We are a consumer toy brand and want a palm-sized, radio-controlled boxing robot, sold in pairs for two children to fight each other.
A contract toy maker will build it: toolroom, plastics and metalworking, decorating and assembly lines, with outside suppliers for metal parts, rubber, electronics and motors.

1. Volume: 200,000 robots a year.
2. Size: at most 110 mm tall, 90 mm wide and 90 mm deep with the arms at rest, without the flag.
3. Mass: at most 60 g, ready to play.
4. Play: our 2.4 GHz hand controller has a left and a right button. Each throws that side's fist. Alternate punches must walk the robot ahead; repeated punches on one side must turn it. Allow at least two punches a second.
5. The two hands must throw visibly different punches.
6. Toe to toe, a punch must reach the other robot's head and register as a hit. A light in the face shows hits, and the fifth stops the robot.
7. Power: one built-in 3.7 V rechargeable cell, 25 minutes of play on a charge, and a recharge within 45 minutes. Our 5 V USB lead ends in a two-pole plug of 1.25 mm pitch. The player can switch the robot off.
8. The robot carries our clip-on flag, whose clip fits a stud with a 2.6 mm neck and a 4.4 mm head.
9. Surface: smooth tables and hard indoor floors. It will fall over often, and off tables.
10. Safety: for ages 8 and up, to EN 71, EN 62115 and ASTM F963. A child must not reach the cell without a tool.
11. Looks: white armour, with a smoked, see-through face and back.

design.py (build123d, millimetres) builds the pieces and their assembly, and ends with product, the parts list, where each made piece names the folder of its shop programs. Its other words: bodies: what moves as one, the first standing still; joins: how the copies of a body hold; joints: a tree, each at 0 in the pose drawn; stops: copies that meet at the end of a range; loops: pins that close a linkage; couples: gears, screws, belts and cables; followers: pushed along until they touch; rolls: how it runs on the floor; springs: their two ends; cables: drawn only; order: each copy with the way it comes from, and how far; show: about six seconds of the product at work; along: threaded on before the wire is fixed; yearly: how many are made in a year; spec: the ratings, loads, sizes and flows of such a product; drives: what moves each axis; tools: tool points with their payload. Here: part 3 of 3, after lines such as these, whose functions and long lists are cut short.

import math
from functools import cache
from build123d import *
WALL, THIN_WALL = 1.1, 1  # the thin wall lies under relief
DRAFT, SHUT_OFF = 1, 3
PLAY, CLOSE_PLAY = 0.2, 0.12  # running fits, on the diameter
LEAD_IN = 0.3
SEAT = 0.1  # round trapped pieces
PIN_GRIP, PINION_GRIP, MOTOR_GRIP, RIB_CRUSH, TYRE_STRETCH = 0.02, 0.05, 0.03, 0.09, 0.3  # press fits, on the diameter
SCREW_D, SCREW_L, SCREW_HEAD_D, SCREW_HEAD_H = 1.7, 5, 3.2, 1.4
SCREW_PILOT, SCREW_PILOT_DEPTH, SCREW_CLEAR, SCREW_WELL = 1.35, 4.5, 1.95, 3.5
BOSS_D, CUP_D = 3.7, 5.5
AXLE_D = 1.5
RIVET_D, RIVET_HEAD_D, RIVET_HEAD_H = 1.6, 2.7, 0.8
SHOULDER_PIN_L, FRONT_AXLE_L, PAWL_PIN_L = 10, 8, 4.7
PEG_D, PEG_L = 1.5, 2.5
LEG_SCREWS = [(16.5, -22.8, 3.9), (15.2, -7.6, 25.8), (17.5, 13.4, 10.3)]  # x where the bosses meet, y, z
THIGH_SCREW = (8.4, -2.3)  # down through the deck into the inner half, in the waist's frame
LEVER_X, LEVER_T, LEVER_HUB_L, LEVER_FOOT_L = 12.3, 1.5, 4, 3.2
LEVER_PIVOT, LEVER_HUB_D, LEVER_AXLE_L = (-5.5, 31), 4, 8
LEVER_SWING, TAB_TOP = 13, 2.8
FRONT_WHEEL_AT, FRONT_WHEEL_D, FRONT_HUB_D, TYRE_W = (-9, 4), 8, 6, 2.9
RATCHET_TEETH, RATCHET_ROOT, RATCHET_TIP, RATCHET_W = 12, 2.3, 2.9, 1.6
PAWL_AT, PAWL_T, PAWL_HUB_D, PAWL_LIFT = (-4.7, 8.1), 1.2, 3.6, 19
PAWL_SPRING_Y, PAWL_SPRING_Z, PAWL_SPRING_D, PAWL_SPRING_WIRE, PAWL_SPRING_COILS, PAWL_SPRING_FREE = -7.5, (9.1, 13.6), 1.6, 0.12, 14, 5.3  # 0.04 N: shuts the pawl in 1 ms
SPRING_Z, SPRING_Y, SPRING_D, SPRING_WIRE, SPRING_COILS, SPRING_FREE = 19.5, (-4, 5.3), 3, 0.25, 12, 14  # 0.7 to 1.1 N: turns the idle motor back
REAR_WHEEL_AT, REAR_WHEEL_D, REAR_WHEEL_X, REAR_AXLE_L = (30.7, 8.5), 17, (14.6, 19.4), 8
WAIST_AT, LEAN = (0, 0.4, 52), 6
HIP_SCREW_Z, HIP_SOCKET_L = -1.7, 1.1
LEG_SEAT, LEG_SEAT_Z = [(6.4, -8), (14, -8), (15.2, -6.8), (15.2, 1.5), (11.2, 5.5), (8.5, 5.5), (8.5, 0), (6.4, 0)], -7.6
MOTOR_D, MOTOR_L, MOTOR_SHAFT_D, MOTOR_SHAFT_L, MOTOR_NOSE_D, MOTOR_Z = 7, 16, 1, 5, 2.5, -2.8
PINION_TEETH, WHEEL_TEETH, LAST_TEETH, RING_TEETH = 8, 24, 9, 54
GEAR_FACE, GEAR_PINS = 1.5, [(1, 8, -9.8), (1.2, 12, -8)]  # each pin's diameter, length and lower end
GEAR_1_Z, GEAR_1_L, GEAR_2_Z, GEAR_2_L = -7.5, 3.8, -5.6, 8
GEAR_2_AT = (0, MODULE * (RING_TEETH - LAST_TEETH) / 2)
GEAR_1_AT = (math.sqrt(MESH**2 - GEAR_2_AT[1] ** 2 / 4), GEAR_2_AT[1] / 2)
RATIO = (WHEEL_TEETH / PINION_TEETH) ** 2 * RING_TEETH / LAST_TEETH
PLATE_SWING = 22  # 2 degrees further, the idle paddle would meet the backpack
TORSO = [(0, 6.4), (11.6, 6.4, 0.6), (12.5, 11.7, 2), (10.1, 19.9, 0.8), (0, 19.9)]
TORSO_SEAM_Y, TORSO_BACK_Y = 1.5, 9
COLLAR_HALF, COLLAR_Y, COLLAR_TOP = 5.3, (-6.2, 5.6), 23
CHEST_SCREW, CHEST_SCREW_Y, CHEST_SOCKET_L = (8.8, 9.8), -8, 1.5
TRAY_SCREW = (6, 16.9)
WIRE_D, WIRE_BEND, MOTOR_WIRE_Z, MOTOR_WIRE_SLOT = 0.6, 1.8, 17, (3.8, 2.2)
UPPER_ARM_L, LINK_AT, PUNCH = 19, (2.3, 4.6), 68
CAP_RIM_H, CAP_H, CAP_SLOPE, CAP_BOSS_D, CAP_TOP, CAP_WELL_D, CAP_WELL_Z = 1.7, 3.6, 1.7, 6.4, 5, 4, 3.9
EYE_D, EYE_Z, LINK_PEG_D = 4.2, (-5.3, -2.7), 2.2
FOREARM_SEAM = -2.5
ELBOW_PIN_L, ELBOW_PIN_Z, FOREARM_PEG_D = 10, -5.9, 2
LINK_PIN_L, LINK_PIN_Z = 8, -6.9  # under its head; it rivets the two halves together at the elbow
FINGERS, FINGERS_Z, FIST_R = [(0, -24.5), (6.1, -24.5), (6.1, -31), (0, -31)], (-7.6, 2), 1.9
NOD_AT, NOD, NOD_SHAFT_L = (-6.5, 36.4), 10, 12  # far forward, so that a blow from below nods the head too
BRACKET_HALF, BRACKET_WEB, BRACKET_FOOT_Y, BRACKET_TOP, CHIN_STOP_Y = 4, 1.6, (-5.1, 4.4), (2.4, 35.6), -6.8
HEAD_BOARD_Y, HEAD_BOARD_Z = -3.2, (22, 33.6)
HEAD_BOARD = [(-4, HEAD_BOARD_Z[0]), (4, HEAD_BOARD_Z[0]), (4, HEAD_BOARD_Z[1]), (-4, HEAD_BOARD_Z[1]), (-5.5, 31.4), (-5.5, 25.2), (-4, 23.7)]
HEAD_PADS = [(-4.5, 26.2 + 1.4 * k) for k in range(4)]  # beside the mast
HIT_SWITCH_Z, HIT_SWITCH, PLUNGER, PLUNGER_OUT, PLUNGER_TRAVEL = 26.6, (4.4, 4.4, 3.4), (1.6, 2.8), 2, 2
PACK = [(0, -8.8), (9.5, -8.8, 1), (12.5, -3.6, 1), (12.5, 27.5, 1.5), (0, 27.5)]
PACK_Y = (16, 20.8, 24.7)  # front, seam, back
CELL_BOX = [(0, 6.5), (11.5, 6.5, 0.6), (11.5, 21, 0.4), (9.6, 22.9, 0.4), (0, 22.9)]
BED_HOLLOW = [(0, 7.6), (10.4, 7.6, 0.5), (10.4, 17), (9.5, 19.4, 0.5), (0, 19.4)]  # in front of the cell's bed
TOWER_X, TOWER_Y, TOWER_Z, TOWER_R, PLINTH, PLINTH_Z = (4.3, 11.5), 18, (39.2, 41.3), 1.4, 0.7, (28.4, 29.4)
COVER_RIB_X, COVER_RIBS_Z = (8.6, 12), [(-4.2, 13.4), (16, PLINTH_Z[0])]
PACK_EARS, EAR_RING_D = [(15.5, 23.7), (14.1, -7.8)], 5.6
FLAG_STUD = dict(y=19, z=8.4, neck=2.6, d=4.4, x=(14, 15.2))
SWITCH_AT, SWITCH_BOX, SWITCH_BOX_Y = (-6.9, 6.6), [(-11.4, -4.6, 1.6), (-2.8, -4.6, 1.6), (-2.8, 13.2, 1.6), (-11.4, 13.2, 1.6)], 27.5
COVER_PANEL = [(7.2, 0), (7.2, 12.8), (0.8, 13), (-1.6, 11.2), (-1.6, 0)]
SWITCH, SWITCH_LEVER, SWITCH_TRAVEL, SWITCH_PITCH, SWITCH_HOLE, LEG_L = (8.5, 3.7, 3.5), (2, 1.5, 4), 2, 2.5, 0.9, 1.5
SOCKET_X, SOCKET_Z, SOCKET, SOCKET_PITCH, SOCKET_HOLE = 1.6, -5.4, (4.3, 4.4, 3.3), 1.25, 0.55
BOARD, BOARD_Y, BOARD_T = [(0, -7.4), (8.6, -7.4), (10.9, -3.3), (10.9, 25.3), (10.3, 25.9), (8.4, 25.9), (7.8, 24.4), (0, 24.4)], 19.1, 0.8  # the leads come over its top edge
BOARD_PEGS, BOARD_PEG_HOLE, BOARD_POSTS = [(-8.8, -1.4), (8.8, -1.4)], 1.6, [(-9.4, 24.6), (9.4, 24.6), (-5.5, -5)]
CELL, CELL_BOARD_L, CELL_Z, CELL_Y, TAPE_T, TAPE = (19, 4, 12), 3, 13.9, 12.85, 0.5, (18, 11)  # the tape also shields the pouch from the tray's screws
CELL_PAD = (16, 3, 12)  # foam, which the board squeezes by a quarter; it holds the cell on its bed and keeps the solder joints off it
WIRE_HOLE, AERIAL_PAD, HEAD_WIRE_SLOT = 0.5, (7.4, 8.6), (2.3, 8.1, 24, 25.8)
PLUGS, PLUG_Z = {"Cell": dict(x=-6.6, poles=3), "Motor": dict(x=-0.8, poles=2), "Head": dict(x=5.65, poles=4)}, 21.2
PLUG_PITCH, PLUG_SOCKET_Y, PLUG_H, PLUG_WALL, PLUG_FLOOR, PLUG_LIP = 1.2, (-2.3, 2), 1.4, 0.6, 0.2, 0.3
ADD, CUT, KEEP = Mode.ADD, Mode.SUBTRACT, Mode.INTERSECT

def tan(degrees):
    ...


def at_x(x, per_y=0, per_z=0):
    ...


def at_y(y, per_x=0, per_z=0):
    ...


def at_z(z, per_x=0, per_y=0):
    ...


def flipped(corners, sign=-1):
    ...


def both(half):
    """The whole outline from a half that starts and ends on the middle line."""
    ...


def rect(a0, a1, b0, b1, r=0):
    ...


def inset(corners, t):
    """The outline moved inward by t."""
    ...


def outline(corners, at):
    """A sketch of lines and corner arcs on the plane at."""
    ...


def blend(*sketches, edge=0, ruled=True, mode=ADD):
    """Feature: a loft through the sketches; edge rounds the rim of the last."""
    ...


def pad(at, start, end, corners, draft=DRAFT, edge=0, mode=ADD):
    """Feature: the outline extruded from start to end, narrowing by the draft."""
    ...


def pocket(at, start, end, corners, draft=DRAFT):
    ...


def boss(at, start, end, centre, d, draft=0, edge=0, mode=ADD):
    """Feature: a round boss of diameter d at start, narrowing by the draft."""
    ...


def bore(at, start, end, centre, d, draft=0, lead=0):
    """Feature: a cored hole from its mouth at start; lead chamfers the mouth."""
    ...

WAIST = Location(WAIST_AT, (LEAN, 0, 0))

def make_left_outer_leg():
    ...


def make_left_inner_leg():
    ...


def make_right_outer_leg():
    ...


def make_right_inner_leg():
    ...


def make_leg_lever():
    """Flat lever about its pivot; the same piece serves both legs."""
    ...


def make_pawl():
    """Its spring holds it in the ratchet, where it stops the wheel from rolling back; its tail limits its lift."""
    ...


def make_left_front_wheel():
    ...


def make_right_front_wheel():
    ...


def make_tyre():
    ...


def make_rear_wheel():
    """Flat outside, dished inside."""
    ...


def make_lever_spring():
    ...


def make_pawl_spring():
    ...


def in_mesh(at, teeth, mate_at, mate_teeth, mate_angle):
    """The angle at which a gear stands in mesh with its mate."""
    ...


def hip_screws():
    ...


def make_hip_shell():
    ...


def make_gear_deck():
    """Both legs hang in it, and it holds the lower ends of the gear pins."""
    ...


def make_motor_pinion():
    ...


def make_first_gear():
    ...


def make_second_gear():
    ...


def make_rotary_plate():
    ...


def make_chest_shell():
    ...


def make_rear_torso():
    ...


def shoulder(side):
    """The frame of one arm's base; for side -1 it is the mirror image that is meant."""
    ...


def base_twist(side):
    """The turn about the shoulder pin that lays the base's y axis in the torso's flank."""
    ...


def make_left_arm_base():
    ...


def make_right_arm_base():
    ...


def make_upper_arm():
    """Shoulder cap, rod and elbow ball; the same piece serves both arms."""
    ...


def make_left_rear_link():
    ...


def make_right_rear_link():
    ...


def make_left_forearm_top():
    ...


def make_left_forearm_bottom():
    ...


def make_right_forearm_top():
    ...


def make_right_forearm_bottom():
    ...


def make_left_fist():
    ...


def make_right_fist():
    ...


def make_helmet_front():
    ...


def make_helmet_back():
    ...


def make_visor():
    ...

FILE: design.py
def make_head_bracket():
    """An I-beam that stands through collar and roof, with toes above and under them; it carries the head board."""
    (nod_y, nod_z), (low, high), (toe, heel), (back, top) = NOD_AT, HEAD_BOARD_Z, BRACKET_FOOT_Y, BRACKET_TOP
    under, front = TORSO[-1][1] - WALL - PLAY, HEAD_BOARD_Y - BOARD_T - SEAT
    sole, over = under - 1.1, COLLAR_TOP + 1
    rear = [(heel + 1.3, sole), (heel + 1.3, under, 0.4), (heel, under), (heel, COLLAR_TOP), (heel + 0.9, COLLAR_TOP, 0.4), (heel + 0.9, over), (heel, over), (back, top)]
    clip = [(nod_y, top), (nod_y, nod_z - 1.6), (front - 1, high - 0.8), (front, high - 0.8), (front, high + SEAT), (HEAD_BOARD_Y, high + SEAT)]
    chin = [(HEAD_BOARD_Y, low - SEAT), (front, low - SEAT), (front, over - 0.1), (CHIN_STOP_Y, over - 0.1), (CHIN_STOP_Y, COLLAR_TOP - 0.1, 0.4), (toe, COLLAR_TOP - 0.1)]
    flute = [(HEAD_BOARD_Y + WALL, under + 0.1, 0.4), (heel - WALL, under + 0.1, 0.4), (heel - WALL, over), (back - WALL + 0.2, top - WALL, 0.4), (HEAD_BOARD_Y + WALL, top - WALL, 0.4)]
    with BuildPart() as bracket:
        for side in (1, -1):
            pad(at_x, 0, side * BRACKET_HALF, [*rear, *clip, *chin, (toe, under), (toe - WALL, under, 0.4), (toe - WALL, sole)], 0.5)
            pocket(at_x, side * BRACKET_WEB / 2, side * BRACKET_HALF, flute, -0.5)
            boss(at_x, 0, side * (BRACKET_HALF + 0.3), NOD_AT, BOSS_D, 0.5)
        for side in (1, -1):
            bore(at_x, side * (BRACKET_HALF + 0.3), 0, NOD_AT, AXLE_D + PLAY, lead=LEAD_IN)
    return bracket.part


# Backpack, in the waist's frame


def pack_ears():
    return [(side * x, z) for x, z in PACK_EARS for side in (1, -1)]


def ear_web(x, z, half):
    """The plan of the web from the backpack's corner to one ear."""
    root = (math.copysign(9.5, x), z + (0 if z > 0 else 2.6))
    along = (Vector(x, z) - Vector(*root)).normalized()
    a, b = -along.Y * half, along.X * half
    return [(root[0] + a, root[1] + b), (x + a, z + b), (x - a, z - b), (root[0] - a, root[1] - b)]


def chamfered(start, end, corners, bevel):
    """Feature: a drafted shell whose far edge is bevelled."""
    knee = end + math.copysign(bevel, start - end)
    drawn = inset(corners, abs(knee - start) * tan(DRAFT))
    blend(outline(corners, at_y(start)), outline(drawn, at_y(knee)), outline(inset(drawn, bevel), at_y(end)))


def tower_half(face, foot, top):
    """Feature: one half of the tower, from the seam to its face, with the plinth at its foot."""
    seam, (x0, x1) = PACK_Y[1], TOWER_X

    def plan(grow, z):
        y = face + math.copysign(grow, face - seam) * (1 if face < seam else 0.4)
        slope = abs(y - seam) * tan(DRAFT)
        return outline([(x0 - grow, seam), (x0 - grow + slope, y, TOWER_R), (x1 + grow - slope, y, TOWER_R), (x1 + grow, seam)], at_z(z))

    blend(plan(0, foot), plan(0, top))
    blend(plan(PLINTH, PACK[-1][1] - THIN_WALL), plan(PLINTH, PLINTH_Z[0]), plan(0, PLINTH_Z[1]))


@cache
def tray_skin():
    front, seam, _ = PACK_Y
    with BuildPart() as skin:
        chamfered(seam, front, both(PACK), 1.2)
        pad(at_y, front + 0.6, TORSO_BACK_Y, both(CELL_BOX), edge=0.3)
        with BuildPart(mode=CUT):
            pad(at_y, TORSO_BACK_Y, CELL_Y - TAPE_T - THIN_WALL, both(BED_HOLLOW), SHUT_OFF)
            for side in (1, -1):
                bore(at_y, TORSO_BACK_Y, CELL_Y, (side * TRAY_SCREW[0], TRAY_SCREW[1]), CUP_D, -DRAFT)
        tower_half(TOWER_Y, 25, TOWER_Z[0])
        for x, z in pack_ears():
            boss(at_y, seam, front - 0.4, (x, z), BOSS_D + 0.25, DRAFT, edge=0.3)
            pad(at_y, seam, front + 0.2 if z > 0 else seam - WALL, ear_web(x, z, 1.6 if z > 0 else 2.4), edge=0.4)
    return skin.part


def make_backpack_tray():
    front, seam, _ = PACK_Y
    with BuildPart() as tray:
        with BuildPart(mode=Mode.PRIVATE) as room:
            chamfered(seam, front + THIN_WALL, inset(both(PACK), THIN_WALL), 0.6)
            pad(at_y, front + WALL, TORSO_BACK_Y + WALL, inset(both(CELL_BOX), THIN_WALL))
            pad(at_y, seam, TOWER_Y + THIN_WALL, rect(TOWER_X[0] + WALL, TOWER_X[1] - WALL, 24, TOWER_Z[0] + 1))
            pad(at_y, TORSO_BACK_Y, CELL_Y - TAPE_T, rect(-13, 13, 5, BED_HOLLOW[-1][1] + THIN_WALL), mode=CUT)  # the cell's bed
            for x, z in BOARD_PEGS + BOARD_POSTS:  # the board's rests; the upper two fill their corners
                if z > CELL_Z:
                    pad(at_y, front, BOARD_Y, flipped(rect(abs(x) - 1, 13, z - 1, PACK[-1][1], 0.4), math.copysign(1, x)), mode=CUT)
                else:
                    boss(at_y, front, BOARD_Y, (x, z), 2.6, mode=CUT)
        add(tray_skin())
        add(room.part, mode=CUT)
        y, z, neck, d, (x0, x1) = FLAG_STUD.values()
        boss(at_x, -PACK[2][0] + 0.6, -x0, (y, z), neck)
        boss(at_x, -x0, -x1, (y, z), d, edge=0.3)
        for at in BOARD_PEGS:
            boss(at_y, BOARD_Y, BOARD_Y + BOARD_T + 0.6, at, PEG_D - 0.1, edge=0.2)
        for at in pack_ears():
            bore(at_y, seam, seam - SCREW_PILOT_DEPTH + 0.15, at, SCREW_PILOT, lead=0.2)
        for side in (1, -1):
            at = (side * TRAY_SCREW[0], TRAY_SCREW[1])
            bore(at_y, TORSO_BACK_Y + WALL, CELL_Y, at, SCREW_WELL, -0.5)
            bore(at_y, TORSO_BACK_Y, TORSO_BACK_Y + WALL, at, SCREW_CLEAR)
        x, half = PLUGS["Motor"]["x"] / 2, MOTOR_WIRE_SLOT[0] / 2
        pocket(at_y, CELL_Y, TORSO_BACK_Y, rect(x - half, x + half, BED_HOLLOW[-1][1] - 1, BED_HOLLOW[-1][1] + 2, 0.4))
        pocket(at_y, seam, BOARD_Y + BOARD_T - SEAT, rect(SOCKET_X - SOCKET[0] / 2 - PLAY, SOCKET_X + SOCKET[0] / 2 + PLAY, -10, -7), 0)
        pocket(at_y, front, front + WALL + 0.1, rect(*HEAD_WIRE_SLOT, 0.3), 0)
    return tray.part


@cache
def cover_skin():
    _, seam, back = PACK_Y
    switch_x, switch_z = SWITCH_AT
    with BuildPart() as skin:
        chamfered(seam, back - 0.5, both(PACK), 1)
        chamfered(seam, back, both([(0, -8.4), (7.6, -8.4, 0.5), (7.6, 14), (9.2, 14), (9.2, 24, 0.5), (0, 24)]), 0.4)
        tower_half(back, 22, TOWER_Z[0] + 0.5)
        for low, high in COVER_RIBS_Z:
            chamfered(seam, back + 0.2, rect(*COVER_RIB_X, low, high, 0.9), 0.7)
        chamfered(seam, back + 0.4, rect(SOCKET_X - 4.8, SOCKET_X + 4.8, -10, -2, 1), 0.6)
        pad(at_y, seam, SWITCH_BOX_Y, inset(SWITCH_BOX, -0.3), 2, edge=0.5)
        pocket(at_y, back - 0.35, back + 1, COVER_PANEL, -10)
        pocket(at_y, SWITCH_BOX_Y - 1.2, SWITCH_BOX_Y + 1, rect(switch_x - 2.9, switch_x + 2.9, switch_z - 5.6, switch_z + 5.6, 0.4), -5)
        pocket(at_y, back + 0.15, back + 1, [(SOCKET_X - 2, -8.6), (SOCKET_X + 2, -8.6), (SOCKET_X, -5.6)], 0)
        for x, z in pack_ears():
            boss(at_y, seam, back, (x, z), EAR_RING_D + 0.1, DRAFT, edge=0.25)
            pad(at_y, seam, seam + WALL + 0.4, ear_web(x, z, 2.4))
            bore(at_y, seam + WALL, back + 1, (x, z), SCREW_WELL + 0.1)
        cap = [(TOWER_X[0], TOWER_Y - 0.2, 1), (TOWER_X[1] + 0.05, TOWER_Y - 0.2, 1), (TOWER_X[1] + 0.05, back, 1.4), (TOWER_X[0], back, 1.4)]
        blend(outline(cap, at_z(TOWER_Z[0] + 0.05)), outline(cap, at_z(TOWER_Z[0] + 1)), outline(inset(cap, 0.9), at_z(TOWER_Z[1])))
    return skin.part


def make_backpack_cover():
    _, seam, back = PACK_Y
    switch_x, switch_z = SWITCH_AT
    with BuildPart() as cover:
        with BuildPart(mode=Mode.PRIVATE) as room:
            chamfered(seam, back - 0.5 - WALL, inset(both(PACK), WALL), 0.5)
            pad(at_y, seam, back - WALL, [(-7.9, 15), (-6.5, 13.9), (7.9, 13.9), (7.9, 23.3), (6.2, 23.3), (5.2, 22.9), (-7.9, 22.9)])
            pad(at_y, seam, back - WALL, rect(TOWER_X[0] + WALL, TOWER_X[1] - WALL, 23, TOWER_Z[0], 0.4), 2)
            pad(at_y, seam, SWITCH_BOX_Y - 1.2 - WALL, inset(SWITCH_BOX, WALL - 0.3))
            pad(at_y, seam, back + 0.15 - WALL, rect(SOCKET_X - SOCKET[0] / 2 - 0.6, SOCKET_X + SOCKET[0] / 2 + 0.6, -12, -2.4))
            for low, high in COVER_RIBS_Z:
                pad(at_y, seam, back + 0.2 - WALL, rect(COVER_RIB_X[0] + WALL, COVER_RIB_X[1] - 1.2, low + 1.2, min(high - 1.2, 23.5), 0.4))
        add(cover_skin())
        add(room.part, mode=CUT)
        pocket(at_y, SWITCH_BOX_Y - 3, SWITCH_BOX_Y, rect(switch_x - 1.25, switch_x + 1.25, switch_z - 2.5, switch_z + 2.5), 0)
        for x, z in BOARD_POSTS:  # hold the board down
            boss(at_y, back - 1, BOARD_Y + BOARD_T + SEAT / 2, (x, z), 1.8, DRAFT)
        for at in pack_ears():
            bore(at_y, seam, seam + WALL, at, SCREW_CLEAR)
    return cover.part




def switch_pads():
    return [(SWITCH_AT[0], SWITCH_AT[1] + k * SWITCH_PITCH) for k in (-1, 0, 1)]


def socket_pads():
    return [(SOCKET_X + k * SOCKET_PITCH / 2, SOCKET_Z) for k in (-1, 1)]


def plug_poles(name):
    """The x of each pole of a plug."""
    x, poles = PLUGS[name].values()
    return [x + (k - (poles - 1) / 2) * PLUG_PITCH for k in range(poles)]


def board_holes():
    """(x, z, diameter) in the main board."""
    holes = ((BOARD_PEGS, BOARD_PEG_HOLE), (switch_pads(), SWITCH_HOLE), (socket_pads(), SOCKET_HOLE), ([AERIAL_PAD], WIRE_HOLE))
    return [(*at, d) for places, d in holes for at in places]


def make_main_board():
    """Drawn parts up: its y is the waist's -z."""
    with BuildPart() as board:
        pad(at_z, 0, BOARD_T, [(x, -z) for x, z in both(BOARD)], 0)
        for x, z, d in board_holes():
            bore(at_z, 0, BOARD_T, (x, -z), d)
    return board.part


def make_head_board():
    """Drawn parts up: its y is the waist's z."""
    with BuildPart() as board:
        pad(at_z, 0, BOARD_T, HEAD_BOARD, 0)
        for at in HEAD_PADS:
            bore(at_z, 0, BOARD_T, at, WIRE_HOLE)
    return board.part


def headed_pin(length):
    r, head = RIVET_D / 2, RIVET_HEAD_D / 2
    with BuildPart() as pin:
        revolve(outline([(0, -length), (r - 0.15, -length), (r, 0.25 - length), (r, 0), (head, 0), (head, RIVET_HEAD_H, 0.5), (0, RIVET_HEAD_H)], at_y(0)), Axis.Z)
    return pin.part


def make_shoulder_pin():
    return headed_pin(SHOULDER_PIN_L)


def make_front_axle():
    return headed_pin(FRONT_AXLE_L)


def make_pawl_pin():
    return headed_pin(PAWL_PIN_L)


def make_link_pin():
    return headed_pin(LINK_PIN_L)


def make_dowel(d, length):
    with BuildPart() as dowel:
        Cylinder(d / 2, length, align=(Align.CENTER, Align.CENTER, Align.MIN))
        chamfer(dowel.edges().filter_by(GeomType.CIRCLE), d / 10)
    return dowel.part


def make_screw():
    r, head = SCREW_D / 2, SCREW_HEAD_D / 2
    with BuildPart() as screw:
        revolve(outline([(0, -SCREW_L), (0.15, -SCREW_L), (r, 0.8 * SCREW_D - SCREW_L), (r, 0), (head, 0), (head, SCREW_HEAD_H, 0.6), (0, SCREW_HEAD_H)], at_y(0)), Axis.Z)
        for at in (at_x, at_y):
            pocket(at, -0.2, 0.2, [(-1, SCREW_HEAD_H), (-0.3, 0.4), (0.3, 0.4), (1, SCREW_HEAD_H)], 0)
    return screw.part


def make_motor_can():
    with BuildPart() as can:
        boss(at_z, -MOTOR_L, 0, (0, 0), MOTOR_D, edge=0.3)
        boss(at_z, 0, 0.5, (0, 0), MOTOR_NOSE_D)
        bore(at_z, -MOTOR_L, 0.4 - MOTOR_L, (0, 0), MOTOR_D - 1)
        bore(at_z, 0.5, 2 - MOTOR_L, (0, 0), MOTOR_SHAFT_D + 0.06)
    return can.part


def make_motor_shaft():
    with BuildPart() as shaft:
        boss(at_z, 3 - MOTOR_L, MOTOR_SHAFT_L, (0, 0), MOTOR_SHAFT_D, edge=0.1)
    return shaft.part


def make_cell():
    length, thickness, height = CELL
    with BuildPart() as cell:
        pad(at_x, CELL_BOARD_L - length / 2, length / 2, rect(0, thickness, -height / 2, height / 2, 1), 0)
        pad(at_x, CELL_BOARD_L - length / 2, -length / 2, rect(0.3, thickness - 0.3, 0.8 - height / 2, height / 2 - 0.8, 0.5), 0, edge=0.3)
    return cell.part

def make_cell_tape():
    with BuildPart() as tape:
        pad(at_y, -TAPE_T, 0, rect(-TAPE[0] / 2, TAPE[0] / 2, -TAPE[1] / 2, TAPE[1] / 2), 0)
    return tape.part


def make_cell_pad():
    length, thickness, height = CELL_PAD
    with BuildPart() as foam:
        pad(at_y, 0, thickness, rect(-length / 2, length / 2, -height / 2, height / 2), 0)
    return foam.part


def plug_plan(poles, grow=0):
    """The leads leave toward -y; the cut corner is the key."""
    half, mouth, end = (poles * PLUG_PITCH + PLUG_WALL) / 2 + grow, PLUG_SOCKET_Y[0] + PLUG_LIP - grow, PLUG_SOCKET_Y[1] - PLUG_WALL + grow
    return [(-half, mouth), (half, mouth), (half, end - PLUG_WALL), (half - PLUG_WALL, end), (-half, end)]


def make_lead_socket(poles):
    half = (poles * PLUG_PITCH + 3 * PLUG_WALL) / 2
    with BuildPart() as socket:
        pad(at_z, 0, PLUG_H, rect(-half, half, *PLUG_SOCKET_Y), 0)
        pocket(at_z, PLUG_FLOOR, PLUG_H, plug_plan(poles, -PIN_GRIP / 2), 0)
        pocket(at_z, PLUG_H / 2 - 0.05, PLUG_H, rect(-poles * PLUG_PITCH / 2, poles * PLUG_PITCH / 2, PLUG_SOCKET_Y[0], 0), 0)
    return socket.part


def make_lead_plug(poles):
    with BuildPart() as plug:
        pad(at_z, PLUG_FLOOR, PLUG_H, plug_plan(poles), 0)
    return plug.part


def make_switch_body():
    length, width, height = SWITCH
    with BuildPart() as body:
        pad(at_z, 0, height, rect(0.2 - length / 2, length / 2 - 0.2, 0.2 - width / 2, width / 2 - 0.2), 0)
        pad(at_z, 0.8, height, rect(-length / 2, length / 2, -width / 2, width / 2), 0)
        run, across = SWITCH_LEVER[0] + SWITCH_TRAVEL + 0.02, SWITCH_LEVER[1] + 0.2
        pocket(at_z, height, height - 1, rect(-run / 2, run / 2, -across / 2, across / 2), 0)
        for k in (-1, 0, 1):
            pad(at_z, 0, -LEG_L, rect(k * SWITCH_PITCH - 0.3, k * SWITCH_PITCH + 0.3, -0.2, 0.2), 0)
    return body.part


def make_switch_lever():
    length, width, height = SWITCH_LEVER
    with BuildPart() as lever:
        pad(at_z, SWITCH[2] - 0.95, SWITCH[2] + height, rect(-length / 2, length / 2, -width / 2, width / 2), 0)
    return lever.part


def make_charging_socket():
    """Two poles at 1.25 pitch, for the charging lead's plug; its mouth is toward +y."""
    width, length, height = SOCKET
    with BuildPart() as socket:
        pad(at_z, 0, height, rect(-width / 2, width / 2, -0.8, length - 0.8), 0)
        pocket(at_y, length - 0.8, 0.4, rect(0.45 - width / 2, width / 2 - 0.45, 0.5, height - 0.5), 0)
        pocket(at_y, length - 0.8, 1.6, rect(-0.9, 0.9, 2, height), 0)
        for k in (-1, 1):
            x = k * SOCKET_PITCH / 2
            pad(at_y, 0.4, 2.8, rect(x - 0.16, x + 0.16, 1.4, 1.72), 0)
            pad(at_z, 0, -LEG_L, rect(x - 0.16, x + 0.16, -0.16, 0.16), 0)
    return socket.part


def make_hit_switch_body():
    width, length, height = HIT_SWITCH
    with BuildPart() as body:
        pad(at_z, 0, height, rect(-width / 2, width / 2, -length / 2, length / 2), 0)
        bore(at_z, height, height + PLUNGER_OUT - PLUNGER[1] - PLUNGER_TRAVEL, (0, 0), PLUNGER[0] + SEAT)
    return body.part


def make_hit_switch_plunger():
    tip = HIT_SWITCH[2] + PLUNGER_OUT
    with BuildPart() as plunger:
        boss(at_z, tip - PLUNGER[1], tip, (0, 0), PLUNGER[0], edge=0.4)
    return plunger.part


# Where the pieces stand

SIDES = {"left": 1, "right": -1}
FRONT_WHEEL_X = LEVER_X + LEVER_FOOT_L / 2 + 0.15
FRONT_AXLE_X = FRONT_WHEEL_X + RATCHET_W + TYRE_W + 0.15  # under the pin's head
PAWL_PIN_X = FRONT_WHEEL_X + PAWL_T + 0.15
GEAR_2_ANGLE = 90 + 180 / LAST_TEETH  # a gap faces the ring's middle tooth
GEAR_1_ANGLE = in_mesh(GEAR_1_AT, PINION_TEETH, GEAR_2_AT, WHEEL_TEETH, GEAR_2_ANGLE)
PINION_ANGLE = in_mesh((0, 0), PINION_TEETH, GEAR_1_AT, WHEEL_TEETH, GEAR_1_ANGLE)
ON_MAIN_BOARD = WAIST * Location((0, BOARD_Y + BOARD_T, 0), (-90, 0, 0))
ON_POWER_SWITCH = ON_MAIN_BOARD * Location((SWITCH_AT[0], -SWITCH_AT[1], 0), (0, 0, 90))
ON_HEAD_BOARD = WAIST * Location((0, HEAD_BOARD_Y - BOARD_T, 0), (90, 0, 0))


def across(side, x, y, z):
    """A place on one side, its z axis pointing outward."""
    return Location((side * x, y, z), (0, side * 90, 0))


def on_plug(name):
    return ON_MAIN_BOARD * Pos(PLUGS[name]["x"], -PLUG_Z)


def on_arm(side, x=0, y=0, z=0):
    return WAIST * shoulder(side) * Pos(side * x, y, z)


if __name__ == "__main__":
    both_sides = SIDES.values()
    screw, lever, pawl, tyre, rear_wheel, upper_arm = make_screw(), make_leg_lever(), make_pawl(), make_tyre(), make_rear_wheel(), make_upper_arm()
    motor_place = WAIST * Location((0, 0, MOTOR_Z), (180, 0, 0))
    assembly = Compound(children=[
        Location() * make_left_outer_leg(),  # Left outer leg-1
        Location() * make_left_inner_leg(),  # Left inner leg-1
        Location() * make_right_outer_leg(),  # Right outer leg-1
        Location() * make_right_inner_leg(),  # Right inner leg-1
        *[across(side, x + WALL, y, z) * screw for side in both_sides for x, y, z in LEG_SCREWS],  # Leg screw
        *[Pos(side * LEVER_X, *LEVER_PIVOT) * lever for side in both_sides],  # Leg lever
        *[across(side, LEVER_X - LEVER_AXLE_L / 2 - SEAT, *LEVER_PIVOT) * make_dowel(AXLE_D, LEVER_AXLE_L) for side in both_sides],  # Lever shaft
        *[Location((side * LEVER_X, SPRING_Y[0], SPRING_Z), (-90, 0, 0)) * make_lever_spring() for side in both_sides],  # Lever spring
        Pos(FRONT_WHEEL_X, *FRONT_WHEEL_AT) * make_left_front_wheel(),  # Left front wheel-1
        Pos(-FRONT_WHEEL_X, *FRONT_WHEEL_AT) * make_right_front_wheel(),  # Right front wheel-1
        *[Pos(side * (FRONT_WHEEL_X + RATCHET_W + TYRE_W / 2), *FRONT_WHEEL_AT) * tyre for side in both_sides],  # Tyre
        *[across(side, FRONT_AXLE_X, *FRONT_WHEEL_AT) * make_front_axle() for side in both_sides],  # Front axle
        *[Pos(side * (FRONT_WHEEL_X + PAWL_T / 2) - PAWL_T / 2, *PAWL_AT) * pawl for side in both_sides],  # Pawl
        *[across(side, PAWL_PIN_X, *PAWL_AT) * make_pawl_pin() for side in both_sides],  # Pawl pin
        *[Pos(side * (FRONT_WHEEL_X + PAWL_T / 2), PAWL_SPRING_Y, PAWL_SPRING_Z[0]) * make_pawl_spring() for side in both_sides],  # Pawl spring
        *[Location((side * REAR_WHEEL_X[0], *REAR_WHEEL_AT), (0, 0, 90 - side * 90)) * rear_wheel for side in both_sides],  # Rear wheel
        *[across(side, sum(REAR_WHEEL_X) / 2 - 0.2 - REAR_AXLE_L / 2 - SEAT, *REAR_WHEEL_AT) * make_dowel(AXLE_D, REAR_AXLE_L) for side in both_sides],  # Rear axle
        WAIST * make_gear_deck(),  # Gear deck-1
        *[WAIST * Pos(side * THIGH_SCREW[0], THIGH_SCREW[1], LEG_SEAT_Z) * screw for side in both_sides],  # Thigh screw
        WAIST * Pos(*GEAR_1_AT, GEAR_PINS[0][2]) * make_dowel(*GEAR_PINS[0][:2]),  # First gear pin-1
        WAIST * Pos(*GEAR_2_AT, GEAR_PINS[1][2]) * make_dowel(*GEAR_PINS[1][:2]),  # Second gear pin-1
        WAIST * Location((*GEAR_1_AT, GEAR_1_Z), (0, 0, GEAR_1_ANGLE)) * make_first_gear(),  # First gear-1
        WAIST * Location((*GEAR_2_AT, GEAR_2_Z), (0, 0, GEAR_2_ANGLE)) * make_second_gear(),  # Second gear-1
        motor_place * make_motor_can(),  # Motor can-1
        motor_place * make_motor_shaft(),  # Motor shaft-1
        WAIST * Location((0, 0, MOTOR_Z - MOTOR_SHAFT_L), (0, 0, PINION_ANGLE)) * make_motor_pinion(),  # Motor pinion-1
        WAIST * make_hip_shell(),  # Hip shell-1
        *[WAIST * Pos(*at, HIP_SCREW_Z) * screw for at in hip_screws()],  # Hip screw
        WAIST * make_rotary_plate(),  # Rotary plate-1
        WAIST * make_chest_shell(),  # Chest shell-1
        WAIST * make_rear_torso(),  # Rear torso-1
        *[WAIST * Location((side * CHEST_SCREW[0], CHEST_SCREW_Y, CHEST_SCREW[1]), (90, 0, 0)) * screw for side in both_sides],  # Chest screw
        on_arm(1) * Rot(0, 0, base_twist(1)) * make_left_arm_base(),  # Left arm base-1
        on_arm(-1) * Rot(0, 0, -base_twist(-1)) * make_right_arm_base(),  # Right arm base-1
        *[on_arm(side) * Rot(0, 0, 90 - side * 90) * upper_arm for side in both_sides],  # Upper arm
        *[on_arm(side, z=CAP_WELL_Z + PLAY) * make_shoulder_pin() for side in both_sides],  # Shoulder pin
        on_arm(1, *LINK_AT) * make_left_rear_link(),  # Left rear link-1
        on_arm(-1, *LINK_AT) * make_right_rear_link(),  # Right rear link-1
        on_arm(1, UPPER_ARM_L) * make_left_forearm_top(),  # Left forearm top-1
        on_arm(1, UPPER_ARM_L) * make_left_forearm_bottom(),  # Left forearm bottom-1
        on_arm(-1, UPPER_ARM_L) * make_right_forearm_top(),  # Right forearm top-1
        on_arm(-1, UPPER_ARM_L) * make_right_forearm_bottom(),  # Right forearm bottom-1
        *[on_arm(side, UPPER_ARM_L, 0, ELBOW_PIN_Z) * make_dowel(AXLE_D, ELBOW_PIN_L) for side in both_sides],  # Elbow pin
        *[on_arm(side, UPPER_ARM_L + LINK_AT[0], LINK_AT[1], LINK_PIN_Z) * Rot(180, 0, 0) * make_link_pin() for side in both_sides],  # Link pin
        on_arm(1, UPPER_ARM_L) * make_left_fist(),  # Left fist-1
        on_arm(-1, UPPER_ARM_L) * make_right_fist(),  # Right fist-1
        WAIST * make_head_bracket(),  # Head bracket-1
        WAIST * across(1, -NOD_SHAFT_L / 2, *NOD_AT) * make_dowel(AXLE_D, NOD_SHAFT_L),  # Head shaft-1
        ON_HEAD_BOARD * Pos(0, 0, -BOARD_T) * make_head_board(),  # Head board-1
        ON_HEAD_BOARD * Pos(0, HIT_SWITCH_Z) * make_hit_switch_body(),  # Hit switch body-1
        ON_HEAD_BOARD * Pos(0, HIT_SWITCH_Z) * make_hit_switch_plunger(),  # Hit switch plunger-1
        WAIST * make_helmet_front(),  # Helmet front-1
        WAIST * make_helmet_back(),  # Helmet back-1
        WAIST * make_visor(),  # Visor-1
        WAIST * make_backpack_tray(),  # Backpack tray-1
        *[WAIST * Location((side * TRAY_SCREW[0], TORSO_BACK_Y + WALL, TRAY_SCREW[1]), (-90, 0, 0)) * screw for side in both_sides],  # Tray screw
        WAIST * Pos(0, CELL_Y, CELL_Z) * make_cell_tape(),  # Cell tape-1
        WAIST * Pos(0, CELL_Y, CELL_Z) * make_cell(),  # Cell-1
        WAIST * Pos(CELL_BOARD_L / 2, CELL_Y + CELL[1], CELL_Z) * make_cell_pad(),  # Cell pad-1
        ON_MAIN_BOARD * Pos(0, 0, -BOARD_T) * make_main_board(),  # Main board-1
        ON_POWER_SWITCH * make_switch_body(),  # Power switch body-1
        ON_POWER_SWITCH * Pos(-SWITCH_TRAVEL / 2, 0) * make_switch_lever(),  # Power switch lever-1
        ON_MAIN_BOARD * Pos(SOCKET_X, -SOCKET_Z) * make_charging_socket(),  # Charging socket-1
        on_plug("Cell") * make_lead_socket(PLUGS["Cell"]["poles"]),  # Cell socket-1
        on_plug("Cell") * make_lead_plug(PLUGS["Cell"]["poles"]),  # Cell plug-1
        on_plug("Motor") * make_lead_socket(PLUGS["Motor"]["poles"]),  # Motor socket-1
        on_plug("Motor") * make_lead_plug(PLUGS["Motor"]["poles"]),  # Motor plug-1
        on_plug("Head") * make_lead_socket(PLUGS["Head"]["poles"]),  # Head socket-1
        on_plug("Head") * make_lead_plug(PLUGS["Head"]["poles"]),  # Head plug-1
        WAIST * make_backpack_cover(),  # Backpack cover-1
        *[WAIST * Location((x, PACK_Y[1] + WALL, z), (-90, 0, 0)) * screw for x, z in pack_ears()],  # Cover screw
    ])


def point(place, *at):
    return [round(c, 3) for c in (place * Pos(*at)).position]


def way(place, *along):
    return [round(c, 5) for c in (place * Pos(*along)).position - place.position]


def copies(name, *numbers):
    return [f"{name}-{k}" for k in numbers]


def moulded(*names, material="ABS", finish="#f4f2f2 plastic"):
    return {name: {"folder": name.lower().replace(" ", "_"), "material": material, "finish": finish} for name in names}


def hinge(name, on, moves, at, axis, *travel, **more):
    return {"name": name, "type": "hinge", "on": on, "moves": moves, "at": list(at), "axis": axis, **({"range": list(travel)} if travel else {}), **more}


def slide(name, moves, at, axis, travel, **more):
    return {"name": name, "type": "slide", "on": "body", "moves": moves, "at": at, "axis": axis, "range": [0, travel], **more}


def lead(colour, *path):
    """A wire along (point, heading) pairs of the waist's frame."""
    return {"d": WIRE_D, "finish": colour + " plastic", "through": [["body", point(WAIST, *at), heading] for at, heading in path]}


def into_plug(x):
    """The end of a lead's path: over the board's top edge and down into its plug."""
    return [((x, BOARD_Y, PLUG_MOUTH_Z + WIRE_BEND), REARWARD), *[((x, BOARD_Y + WIRE_BEND, z), DOWN) for z in (PLUG_MOUTH_Z, PLUG_MOUTH_Z - PLUG_LIP)]]


UP, DOWN, REARWARD, FORWARD = (way(WAIST, *along) for along in ((0, 0, 1), (0, 0, -1), (0, 1, 0), (0, -1, 0)))
ACETAL, STEEL = "acetal (POM)", "cold-heading steel C10C"
MOTOR = "coreless motor 7 x 16, knurled shaft 1, 3.7 V, 46000 rpm"
POWER_SWITCH, DETECTOR = "slide switch SPDT 8.5 x 3.7, lever 4, 1 A", "detector push switch 4.4 x 4.4, travel 2, on at 0.5, 0.25 N, with return spring"
STRIDE = round(math.radians(LEVER_SWING) * (LEVER_PIVOT[1] - FRONT_WHEEL_AT[1]) / 2)  # of the body, for one foot's kick
MOTOR_STALL, MOTOR_RATED = 0.00055, 0.00015  # N m, at 0.75 A and 3.7 V, and at 0.2 A
SAG, EFFICIENCY = 0.75, 0.7  # what cell, bridge and fuse leave of that voltage; three meshes
PLATE_STALL, PLATE_RATED = (round(torque * RATIO * EFFICIENCY, 4) for torque in (MOTOR_STALL * SAG, MOTOR_RATED))
PLATE_SPEED = 1100  # degrees a second at the end of the stroke, which is too short for the motor's full speed
PULSE, PULSE_PERIOD = 0.06, 0.5  # seconds: the controller gives one pulse for a punch, however long the button is held, and no sooner the next
PLUG_MOUTH_Z, RISE_Y = PLUG_Z - PLUG_SOCKET_Y[0], BOARD_Y - WIRE_BEND  # the cell's and the motor's leads rise in front of the board

product = {
    "name": "Radio-controlled boxing robot toy",
    "yearly": 200000,
    "pieces": {
        **moulded("Hip shell", "Gear deck", "Chest shell", "Rear torso", "Upper arm", "Rear wheel", "Helmet front", "Helmet back", "Head bracket", "Backpack tray"),
        **moulded("Leg lever", "Pawl", "Motor pinion", "Rotary plate", material=ACETAL),
        **moulded("First gear", "Second gear", material="PA6"),
        **moulded("Tyre", material="TPE", finish="black rubber"),
        **moulded("Visor", material="PC", finish="#38312f smoked clear plastic"),
        **moulded("Backpack cover", material="PC", finish="#33342f smoked clear plastic"),
        "Shoulder pin": {"folder": "shoulder_pin", "material": STEEL, "finish": "nickel"},
        "Front axle": {"folder": "front_axle", "material": STEEL, "finish": "nickel"},
        "Pawl pin": {"folder": "pawl_pin", "material": STEEL, "finish": "nickel"},
        "Link pin": {"folder": "link_pin", "material": STEEL, "finish": "nickel"},
        "Lever spring": {"folder": "lever_spring", "material": "spring steel", "finish": "steel"},
        "Pawl spring": {"folder": "pawl_spring", "material": "spring steel", "finish": "steel"},
        "Main board": {"folder": "main_board", "material": "FR4", "finish": "green"},
        "Head board": {"folder": "head_board", "material": "FR4", "finish": "green"},
        **{place + " screw": {"bought": f"TAPPING {SCREW_D}x{SCREW_L}"} for place in ("Leg", "Thigh", "Hip", "Chest", "Tray", "Cover")},
        **{name: {"bought": f"ISO2338 {AXLE_D}x{length}"} for name, length in (("Lever shaft", LEVER_AXLE_L), ("Rear axle", REAR_AXLE_L), ("Elbow pin", ELBOW_PIN_L), ("Head shaft", NOD_SHAFT_L))},
        **{name + " gear pin": {"bought": f"ISO2338 {d}x{length}"} for name, (d, length, _) in zip(("First", "Second"), GEAR_PINS)},
        "Motor can": {"bought": MOTOR, "material": "steel", "finish": "nickel", "grams": 2.5},
        "Motor shaft": {"bought": MOTOR, "material": "steel", "finish": "steel", "grams": 0.15},
        "Cell": {"bought": "lithium polymer pouch cell 401219, 3.7 V, 60 mAh, 20 C, charge 3 C, with protection board and leads", "material": "aluminium foil", "finish": "aluminium", "grams": 1.8},
        "Cell tape": {"bought": "double-sided foam tape 18 x 11 x 0.5", "material": "foam", "finish": "white plastic", "grams": 0.01},
        "Cell pad": {"bought": "self-adhesive foam pad 16 x 12 x 3", "material": "foam", "finish": "black rubber", "grams": 0.02},
        **{f"{name} {part}": {"bought": f"JST ACH {part}, {plug['poles']} poles, 1.2 pitch, 2 A", "material": "plastic", "finish": "white plastic", "grams": 0.02} for name, plug in PLUGS.items() for part in ("socket", "plug")},
        "Power switch body": {"bought": POWER_SWITCH, "material": "steel", "finish": "black plastic", "grams": 0.24},
        "Power switch lever": {"bought": POWER_SWITCH, "material": "plastic", "finish": "black plastic", "grams": 0.04},
        "Hit switch body": {"bought": DETECTOR, "material": "plastic", "finish": "black plastic", "grams": 0.08},
        "Hit switch plunger": {"bought": DETECTOR, "material": "plastic", "finish": "white plastic", "grams": 0.01},
        "Charging socket": {"bought": "wire-to-board socket, 2 poles, 1.25 pitch, right angle, 1 A", "material": "plastic", "finish": "white plastic", "grams": 0.06},
    },
    "bodies": {
        "body": ["Hip shell-1"],
        "plate": ["Rotary plate-1"],
        "second gear": ["Second gear-1"],
        "first gear": ["First gear-1"],
        "rotor": ["Motor shaft-1", "Motor pinion-1"],
        "head": ["Helmet front-1", "Helmet back-1", "Visor-1", "Head shaft-1"],
        "plunger": ["Hit switch plunger-1"],
        "slider": ["Power switch lever-1"],
    },
    # The plain pins are captive between the ends of blind holes.
    "joins": [
        ["Motor can-1", "Hip shell-1", "press"],
        ["Motor pinion-1", "Motor shaft-1", "press"],
        ["Helmet back-1", "Helmet front-1", "glue"],  # solvent cement on the pegs and all along the seam, as on the forearms
        ["Visor-1", "Helmet front-1", "glue"],
        ["Cell tape-1", "Backpack tray-1", "glue"],
        ["Cell-1", "Cell tape-1", "glue"],
        ["Cell pad-1", "Cell-1", "glue"],
        *[[f"{name} socket-1", "Main board-1", "solder"] for name in PLUGS],
        *[[f"{name} plug-1", f"{name} socket-1", "press"] for name in PLUGS],
        ["Power switch body-1", "Main board-1", "solder"],
        ["Charging socket-1", "Main board-1", "solder"],
        ["Hit switch body-1", "Head board-1", "solder"],
    ],
    # Gears and pivots are greased; pawls, ratchets and front axles run dry.
    "joints": [
        hinge("waist plate", "body", "plate", WAIST_AT, UP, -PLATE_SWING, PLATE_SWING),
        hinge("second gear", "body", "second gear", point(WAIST, *GEAR_2_AT, GEAR_2_Z), UP),
        hinge("first gear", "body", "first gear", point(WAIST, *GEAR_1_AT, GEAR_1_Z), UP),
        hinge("rotor", "body", "rotor", point(WAIST, 0, 0, MOTOR_Z), UP),
        hinge("head nod", "body", "head", point(WAIST, 0, *NOD_AT), [1, 0, 0], 0, NOD, holds_by="hand"),
        slide("hit switch", "plunger", point(ON_HEAD_BOARD, 0, HIT_SWITCH_Z, HIT_SWITCH[2]), REARWARD, PLUNGER_TRAVEL),
        slide("power switch", "slider", point(ON_POWER_SWITCH, 0, 0, SWITCH[2]), DOWN, SWITCH_TRAVEL, holds_by=["Power switch body-1", "Power switch lever-1"]),
    ],
    "stops": [
        *[{"joint": "waist plate", "at": end, "between": ["Rotary plate-1", "Hip shell-1"]} for end in (-PLATE_SWING, PLATE_SWING)],
        {"joint": "head nod", "at": 0, "between": ["Helmet back-1", "Head bracket-1"]},
        {"joint": "head nod", "at": NOD, "between": ["Helmet front-1", "Head bracket-1"]},
    ],
    "loops": [],
    "couples": [
        {"follows": "second gear", "drive": "waist plate", "ratio": RING_TEETH / LAST_TEETH, "between": ["Second gear-1", "Rotary plate-1"]},
        {"follows": "first gear", "drive": "second gear", "ratio": -WHEEL_TEETH / PINION_TEETH, "between": ["First gear-1", "Second gear-1"]},
        {"follows": "rotor", "drive": "first gear", "ratio": -WHEEL_TEETH / PINION_TEETH, "between": ["Motor pinion-1", "First gear-1"]},
    ],
    "followers": [{"joint": "hit switch", "between": ["Hit switch plunger-1", "Helmet front-1"], "toward": -1}],
    "springs": [],
    "rolls": {"along": [0, -1, 0], "wheels": []},
    "drives": [{"joint": "waist plate", "by": ["Motor can-1", "Motor shaft-1"], "rated": PLATE_RATED, "peak": PLATE_STALL, "speed": PLATE_SPEED}],
    "tools": [],
    # Supply: the 3.7 V cell (1.2 A, protected) feeds the main board through the power switch; a 3.3 V regulator (250 mA) feeds the radio controller.
    # Motor (0.56 A at stall on this rail): H-bridge of 1.8 A on the cell's rail, a resettable fuse (0.35 A hold, 0.75 A trip, 1.2 ohm at most), a 2-pole plug, two leads down the sleeve.
    # Its pulses, chopped to 3.7 V on a fuller cell, come to 0.19 A rms and 0.19 W at most, and with radio and lamp to 0.095 A from the cell.
    # The controller's watchdog ends a pulse that hangs; so does the capacitor in the bridge's wake line, within 0.2 s.
    # Hit switch and the blue and red lamp: one input and two outputs of the controller, a 4-pole plug, four leads to the head board.
    # Charging: 5 V at the socket, 150 mA into the cell, which hangs on the outer poles of a 3-pole plug. The power switch cuts drive and controller.
    "cables": [
        *[lead(
            colour,
            ((start, CELL_Y + CELL[1] - 0.6, CELL_Z + CELL[2] / 2 - 1), way(WAIST, 0, 0.28, 0.96)),
            ((x, RISE_Y, PLUG_MOUTH_Z - 1.2), UP),
            ((x, RISE_Y, PLUG_MOUTH_Z), UP),
            *into_plug(x),
        ) for colour, start, x in zip(("red", "black"), (-8.3, -6.9), plug_poles("Cell")[::2])],
        *[lead(
            colour,
            ((side * 0.4, -0.8, MOTOR_Z + MOTOR_L - 0.4), UP),
            ((side * 0.4, -0.8, MOTOR_WIRE_Z - WIRE_BEND), UP),
            ((side * 0.4, WIRE_BEND - 0.8, MOTOR_WIRE_Z), REARWARD),
            ((side * 0.4, COLLAR_Y[1], MOTOR_WIRE_Z), REARWARD),
            ((x, CELL_Y + 0.5, 20.4), REARWARD),
            ((x, RISE_Y - WIRE_BEND, 20.4), REARWARD),
            ((x, RISE_Y, 20.4 + WIRE_BEND), UP),
            ((x, RISE_Y, PLUG_MOUTH_Z), UP),
            *into_plug(x),
        ) for colour, side, x in zip(("red", "blue"), (-1, 1), plug_poles("Motor"))],
        *[lead(
            colour,
            ((pad_x, HEAD_BOARD_Y, pad_z), REARWARD),
            ((pad_x, BRACKET_FOOT_Y[1] + 0.5, COLLAR_TOP + 0.7 * (k + 1)), way(WAIST, 0, 0.96, -0.28)),
            ((x - 4.5, TORSO_BACK_Y + 1.5, COLLAR_TOP + 1 + 0.4 * k), way(WAIST, 0.8, 0.6, 0)),
            ((x, PACK_Y[0], PLUG_MOUTH_Z + WIRE_BEND), REARWARD),
            *into_plug(x),
        ) for k, (colour, (pad_x, pad_z), x) in enumerate(zip(("white", "black", "blue", "red"), HEAD_PADS, plug_poles("Head")))],
        lead(  # the quarter-wave aerial
            "white",
            ((AERIAL_PAD[0], BOARD_Y + BOARD_T, AERIAL_PAD[1]), REARWARD),
            ((AERIAL_PAD[0], BOARD_Y + BOARD_T + 2, AERIAL_PAD[1] + 2), UP),
            ((AERIAL_PAD[0], BOARD_Y + BOARD_T + 2, TOWER_Z[0] - 1), UP),
        ),
    ],
    "order": [],
    "show": [
        {"light": True, "seconds": 0.3},
        *[step for stroke, (hand, side) in enumerate(2 * list(SIDES.items()), 1) for step in (
            {"move": {"waist plate": -side * PLATE_SWING, f"{hand} punch": PUNCH, "roll": STRIDE * stroke}, "seconds": round(3 * PULSE, 2)},
            {"move": {"waist plate": 0, f"{hand} punch": 0}, "seconds": round(3 * (PULSE_PERIOD - PULSE), 2)},
        )],
        {"move": {"head nod": NOD}, "seconds": 0.4},
        {"move": {"head nod": 0}, "seconds": 0.5},
        {"move": {"power switch": SWITCH_TRAVEL}, "seconds": 0.3},
        {"light": False, "seconds": 0.2},
    ],
    "spec": {"grams": 44, "size": [None, None, 95], "volts": 3.7, "run_hours": 0.42},
}

leg_steps, arm_steps = [], []

for k, (hand, side) in enumerate(SIDES.items(), 1):
    Hand, outward = hand.title(), [side, 0, 0]
    pin_up, pin_down = way(on_arm(side), 0, 0, 1), way(on_arm(side), 0, 0, -1)
    punch_axis = way(on_arm(side), 0, 0, -side)
    product["pieces"] |= moulded(*[f"{Hand} {piece}" for piece in ("outer leg", "inner leg", "arm base", "rear link", "forearm top", "forearm bottom", "fist")])
    product["pieces"] |= moulded(f"{Hand} front wheel", material=ACETAL)
    product["bodies"] |= {
        f"{hand} upper arm": [f"Upper arm-{k}"],
        f"{hand} rear link": [f"{Hand} rear link-1"],
        f"{hand} forearm": [f"{Hand} forearm top-1", f"{Hand} forearm bottom-1", f"{Hand} fist-1", f"Elbow pin-{k}", f"Link pin-{k}"],
        f"{hand} lever": [f"Leg lever-{k}", f"Front axle-{k}", f"Pawl pin-{k}"],
        f"{hand} front wheel": [f"{Hand} front wheel-1", f"Tyre-{k}"],
        f"{hand} pawl": [f"Pawl-{k}"],
        f"{hand} rear wheel": [f"Rear wheel-{k}"],
    }
    product["joins"] += [
        [f"Shoulder pin-{k}", f"{Hand} arm base-1", "press"],
        [f"{Hand} forearm top-1", f"{Hand} forearm bottom-1", "glue"],
        [f"Link pin-{k}", f"{Hand} forearm top-1", "press"],
        *[[f"{pin}-{k}", f"Leg lever-{k}", "press"] for pin in ("Front axle", "Pawl pin")],
        [f"Tyre-{k}", f"{Hand} front wheel-1", "press"],
    ]
    product["joints"] += [
        hinge(f"{hand} punch", "body", f"{hand} rear link", point(on_arm(side, *LINK_AT), 0, 0, sum(EYE_Z) / 2), punch_axis, 0, PUNCH),
        hinge(f"{hand} shoulder", "body", f"{hand} upper arm", point(on_arm(side), 0, 0, 1), punch_axis, 0, PUNCH),
        hinge(f"{hand} elbow", f"{hand} upper arm", f"{hand} forearm", point(on_arm(side, UPPER_ARM_L), 0, 0, 0), punch_axis, -PUNCH, 0),
        hinge(f"{hand} leg lever", "body", f"{hand} lever", (side * LEVER_X, *LEVER_PIVOT), [1, 0, 0], 0, LEVER_SWING),
        hinge(f"{hand} front wheel", f"{hand} lever", f"{hand} front wheel", (side * (FRONT_WHEEL_X + RATCHET_W), *FRONT_WHEEL_AT), [1, 0, 0]),
        hinge(f"{hand} pawl", f"{hand} lever", f"{hand} pawl", (side * (FRONT_WHEEL_X + PAWL_T / 2), *PAWL_AT), [-1, 0, 0], 0, PAWL_LIFT),
        hinge(f"{hand} rear wheel", "body", f"{hand} rear wheel", (side * sum(REAR_WHEEL_X) / 2, *REAR_WHEEL_AT), [1, 0, 0]),
    ]
    product["stops"] += [
        *[{"joint": f"{hand} shoulder", "at": end, "between": [f"Upper arm-{k}", f"{Hand} arm base-1"]} for end in (0, PUNCH)],
        {"joint": f"{hand} leg lever", "at": 0, "between": [f"Leg lever-{k}", f"{Hand} inner leg-1"]},
    ]
    product["loops"].append({"between": [f"{hand} rear link", f"{hand} forearm"], "at": point(on_arm(side, UPPER_ARM_L + LINK_AT[0], LINK_AT[1]), 0, 0, sum(EYE_Z) / 2), "axis": punch_axis})
    product["followers"] += [
        {"joint": f"{hand} punch", "between": [f"{Hand} rear link-1", "Rotary plate-1"], "toward": -1},
        {"joint": f"{hand} leg lever", "between": [f"Leg lever-{k}", "Rotary plate-1"], "toward": -1},
        {"joint": f"{hand} pawl", "between": [f"Pawl-{k}", f"{Hand} front wheel-1"], "toward": -1},
    ]
    pawl_x = side * (FRONT_WHEEL_X + PAWL_T / 2)
    product["springs"] += [
        {"copy": f"Lever spring-{k}", "from": [f"{hand} lever", [side * LEVER_X, SPRING_Y[0], SPRING_Z]], "to": ["body", [side * LEVER_X, SPRING_Y[1], SPRING_Z]]},
        {"copy": f"Pawl spring-{k}", "from": [f"{hand} pawl", [pawl_x, PAWL_SPRING_Y, PAWL_SPRING_Z[0]]], "to": [f"{hand} lever", [pawl_x, PAWL_SPRING_Y, PAWL_SPRING_Z[1]]]},
    ]
    product["rolls"]["wheels"] += [[f"{hand} front wheel", f"Tyre-{k}"], [f"{hand} rear wheel", f"Rear wheel-{k}"]]
    product["tools"].append({"on": f"{Hand} fist-1", "at": point(on_arm(side, UPPER_ARM_L), 0, FINGERS[-1][1], FOREARM_SEAM), "payload_kg": 0})
    leg_steps += [
        {"group": f"{hand} wheel", "steps": [{"put": [f"{Hand} front wheel-1"]}, {"put": [f"Tyre-{k}"], "from": outward, "travel": 6}]},
        {"group": f"{hand} catch", "steps": [{"put": [f"Pawl-{k}"]}, {"put": [f"Pawl spring-{k}"], "from": [0, 0, 1], "travel": 4}]},
        {"group": f"{hand} kicker", "steps": [{"put": [f"Leg lever-{k}"]}, *[{"put": [name], "from": outward, "travel": 12} for name in (f"@{hand} catch", f"Pawl pin-{k}", f"@{hand} wheel", f"Front axle-{k}")]]},
        {"group": f"{hand} leg", "steps": [
            {"put": [f"{Hand} inner leg-1"]},
            *[{"put": names, "from": outward, "travel": 25} for names in (
                [f"Lever shaft-{k}", f"Rear axle-{k}"], [f"@{hand} kicker"], [f"Lever spring-{k}"], [f"Rear wheel-{k}"], [f"{Hand} outer leg-1"], copies("Leg screw", 3 * k - 2, 3 * k - 1, 3 * k))],
        ]},
    ]
    arm_steps += [
        {"group": f"{hand} shoulder", "steps": [{"put": [f"{Hand} arm base-1"]}, *[{"put": [name], "from": pin_up, "travel": 15} for name in (f"{Hand} rear link-1", f"Upper arm-{k}", f"Shoulder pin-{k}")]]},
        {"group": f"{hand} hand", "steps": [{"put": [f"{Hand} forearm bottom-1"]}, {"put": [f"Elbow pin-{k}"], "from": pin_up, "travel": 12}, {"put": [f"{Hand} fist-1"], "from": pin_up, "travel": 15}]},
        {"group": f"{hand} arm", "steps": [
            {"put": [f"@{hand} shoulder"]},
            *[{"put": [name], "from": start, "travel": 20} for name, start in ((f"@{hand} hand", pin_down), (f"{Hand} forearm top-1", pin_up), (f"Link pin-{k}", pin_down))],
        ]},
    ]

product["order"] = [
    *leg_steps,
    *arm_steps,
    {"group": "motor", "steps": [{"put": ["Motor can-1", "Motor shaft-1"]}, {"put": ["Motor pinion-1"], "from": DOWN, "travel": 6}]},
    {"group": "hip", "steps": [{"put": ["Hip shell-1"]}, {"put": ["@motor"], "from": DOWN, "travel": 35}]},
    {"group": "sensor", "steps": [{"put": ["Head board-1"]}, {"put": ["Hit switch body-1", "Hit switch plunger-1"], "from": FORWARD, "travel": 6}]},
    {"group": "neck", "steps": [{"put": ["Head bracket-1"]}, {"put": ["Head shaft-1"], "from": [1, 0, 0], "travel": 14}, {"put": ["@sensor"], "from": [-1, 0, 0], "travel": 12}]},
    {"group": "face", "steps": [{"put": ["Helmet front-1"]}, {"put": ["Visor-1"], "from": FORWARD, "travel": 12}]},
    {"group": "board", "steps": [
        {"put": ["Main board-1"]},
        *[{"put": names, "from": REARWARD, "travel": 6} for names in ([f"{name} socket-1" for name in PLUGS], ["Power switch body-1", "Power switch lever-1"], ["Charging socket-1"])],
    ]},
    {"group": "lower body", "steps": [
        {"put": ["Gear deck-1"]},
        *[{"put": [f"@{hand} leg"], "from": [side, 0, 0], "travel": 25} for hand, side in SIDES.items()],
        *[{"put": names, "from": UP, "travel": 35} for names in (
            copies("Thigh screw", 1, 2), ["First gear pin-1", "Second gear pin-1"], ["First gear-1"], ["Second gear-1"], ["@hip"], copies("Hip screw", 1, 2, 3, 4), ["Rotary plate-1"])],
    ]},
    # The rear torso lies on its back in a nest that props legs and forearms: sleeve, arms and neck rest in their open seats until the chest is on.
    {"put": ["Rear torso-1"]},
    {"put": ["@lower body"], "from": FORWARD, "travel": 30},
    *[{"put": [f"@{hand} arm"], "path": [way(WAIST, 0, -4.6, 0), way(WAIST, side * 25, 0, 15)]} for hand, side in SIDES.items()],
    *[{"put": names, "from": FORWARD, "travel": 45} for names in (["@neck"], ["Chest shell-1"], copies("Chest screw", 1, 2), ["@face"])],
    *[{"put": names, "from": REARWARD, "travel": 30} for names in (["Helmet back-1"], ["Backpack tray-1"], copies("Tray screw", 1, 2), ["Cell tape-1"], ["Cell-1"], ["Cell pad-1"])],
    *[{"put": names, "from": REARWARD, "travel": 30} for names in (["@board"], ["Motor plug-1", "Head plug-1"], ["Cell plug-1"], ["Backpack cover-1"], copies("Cover screw", 1, 2, 3, 4))],
]
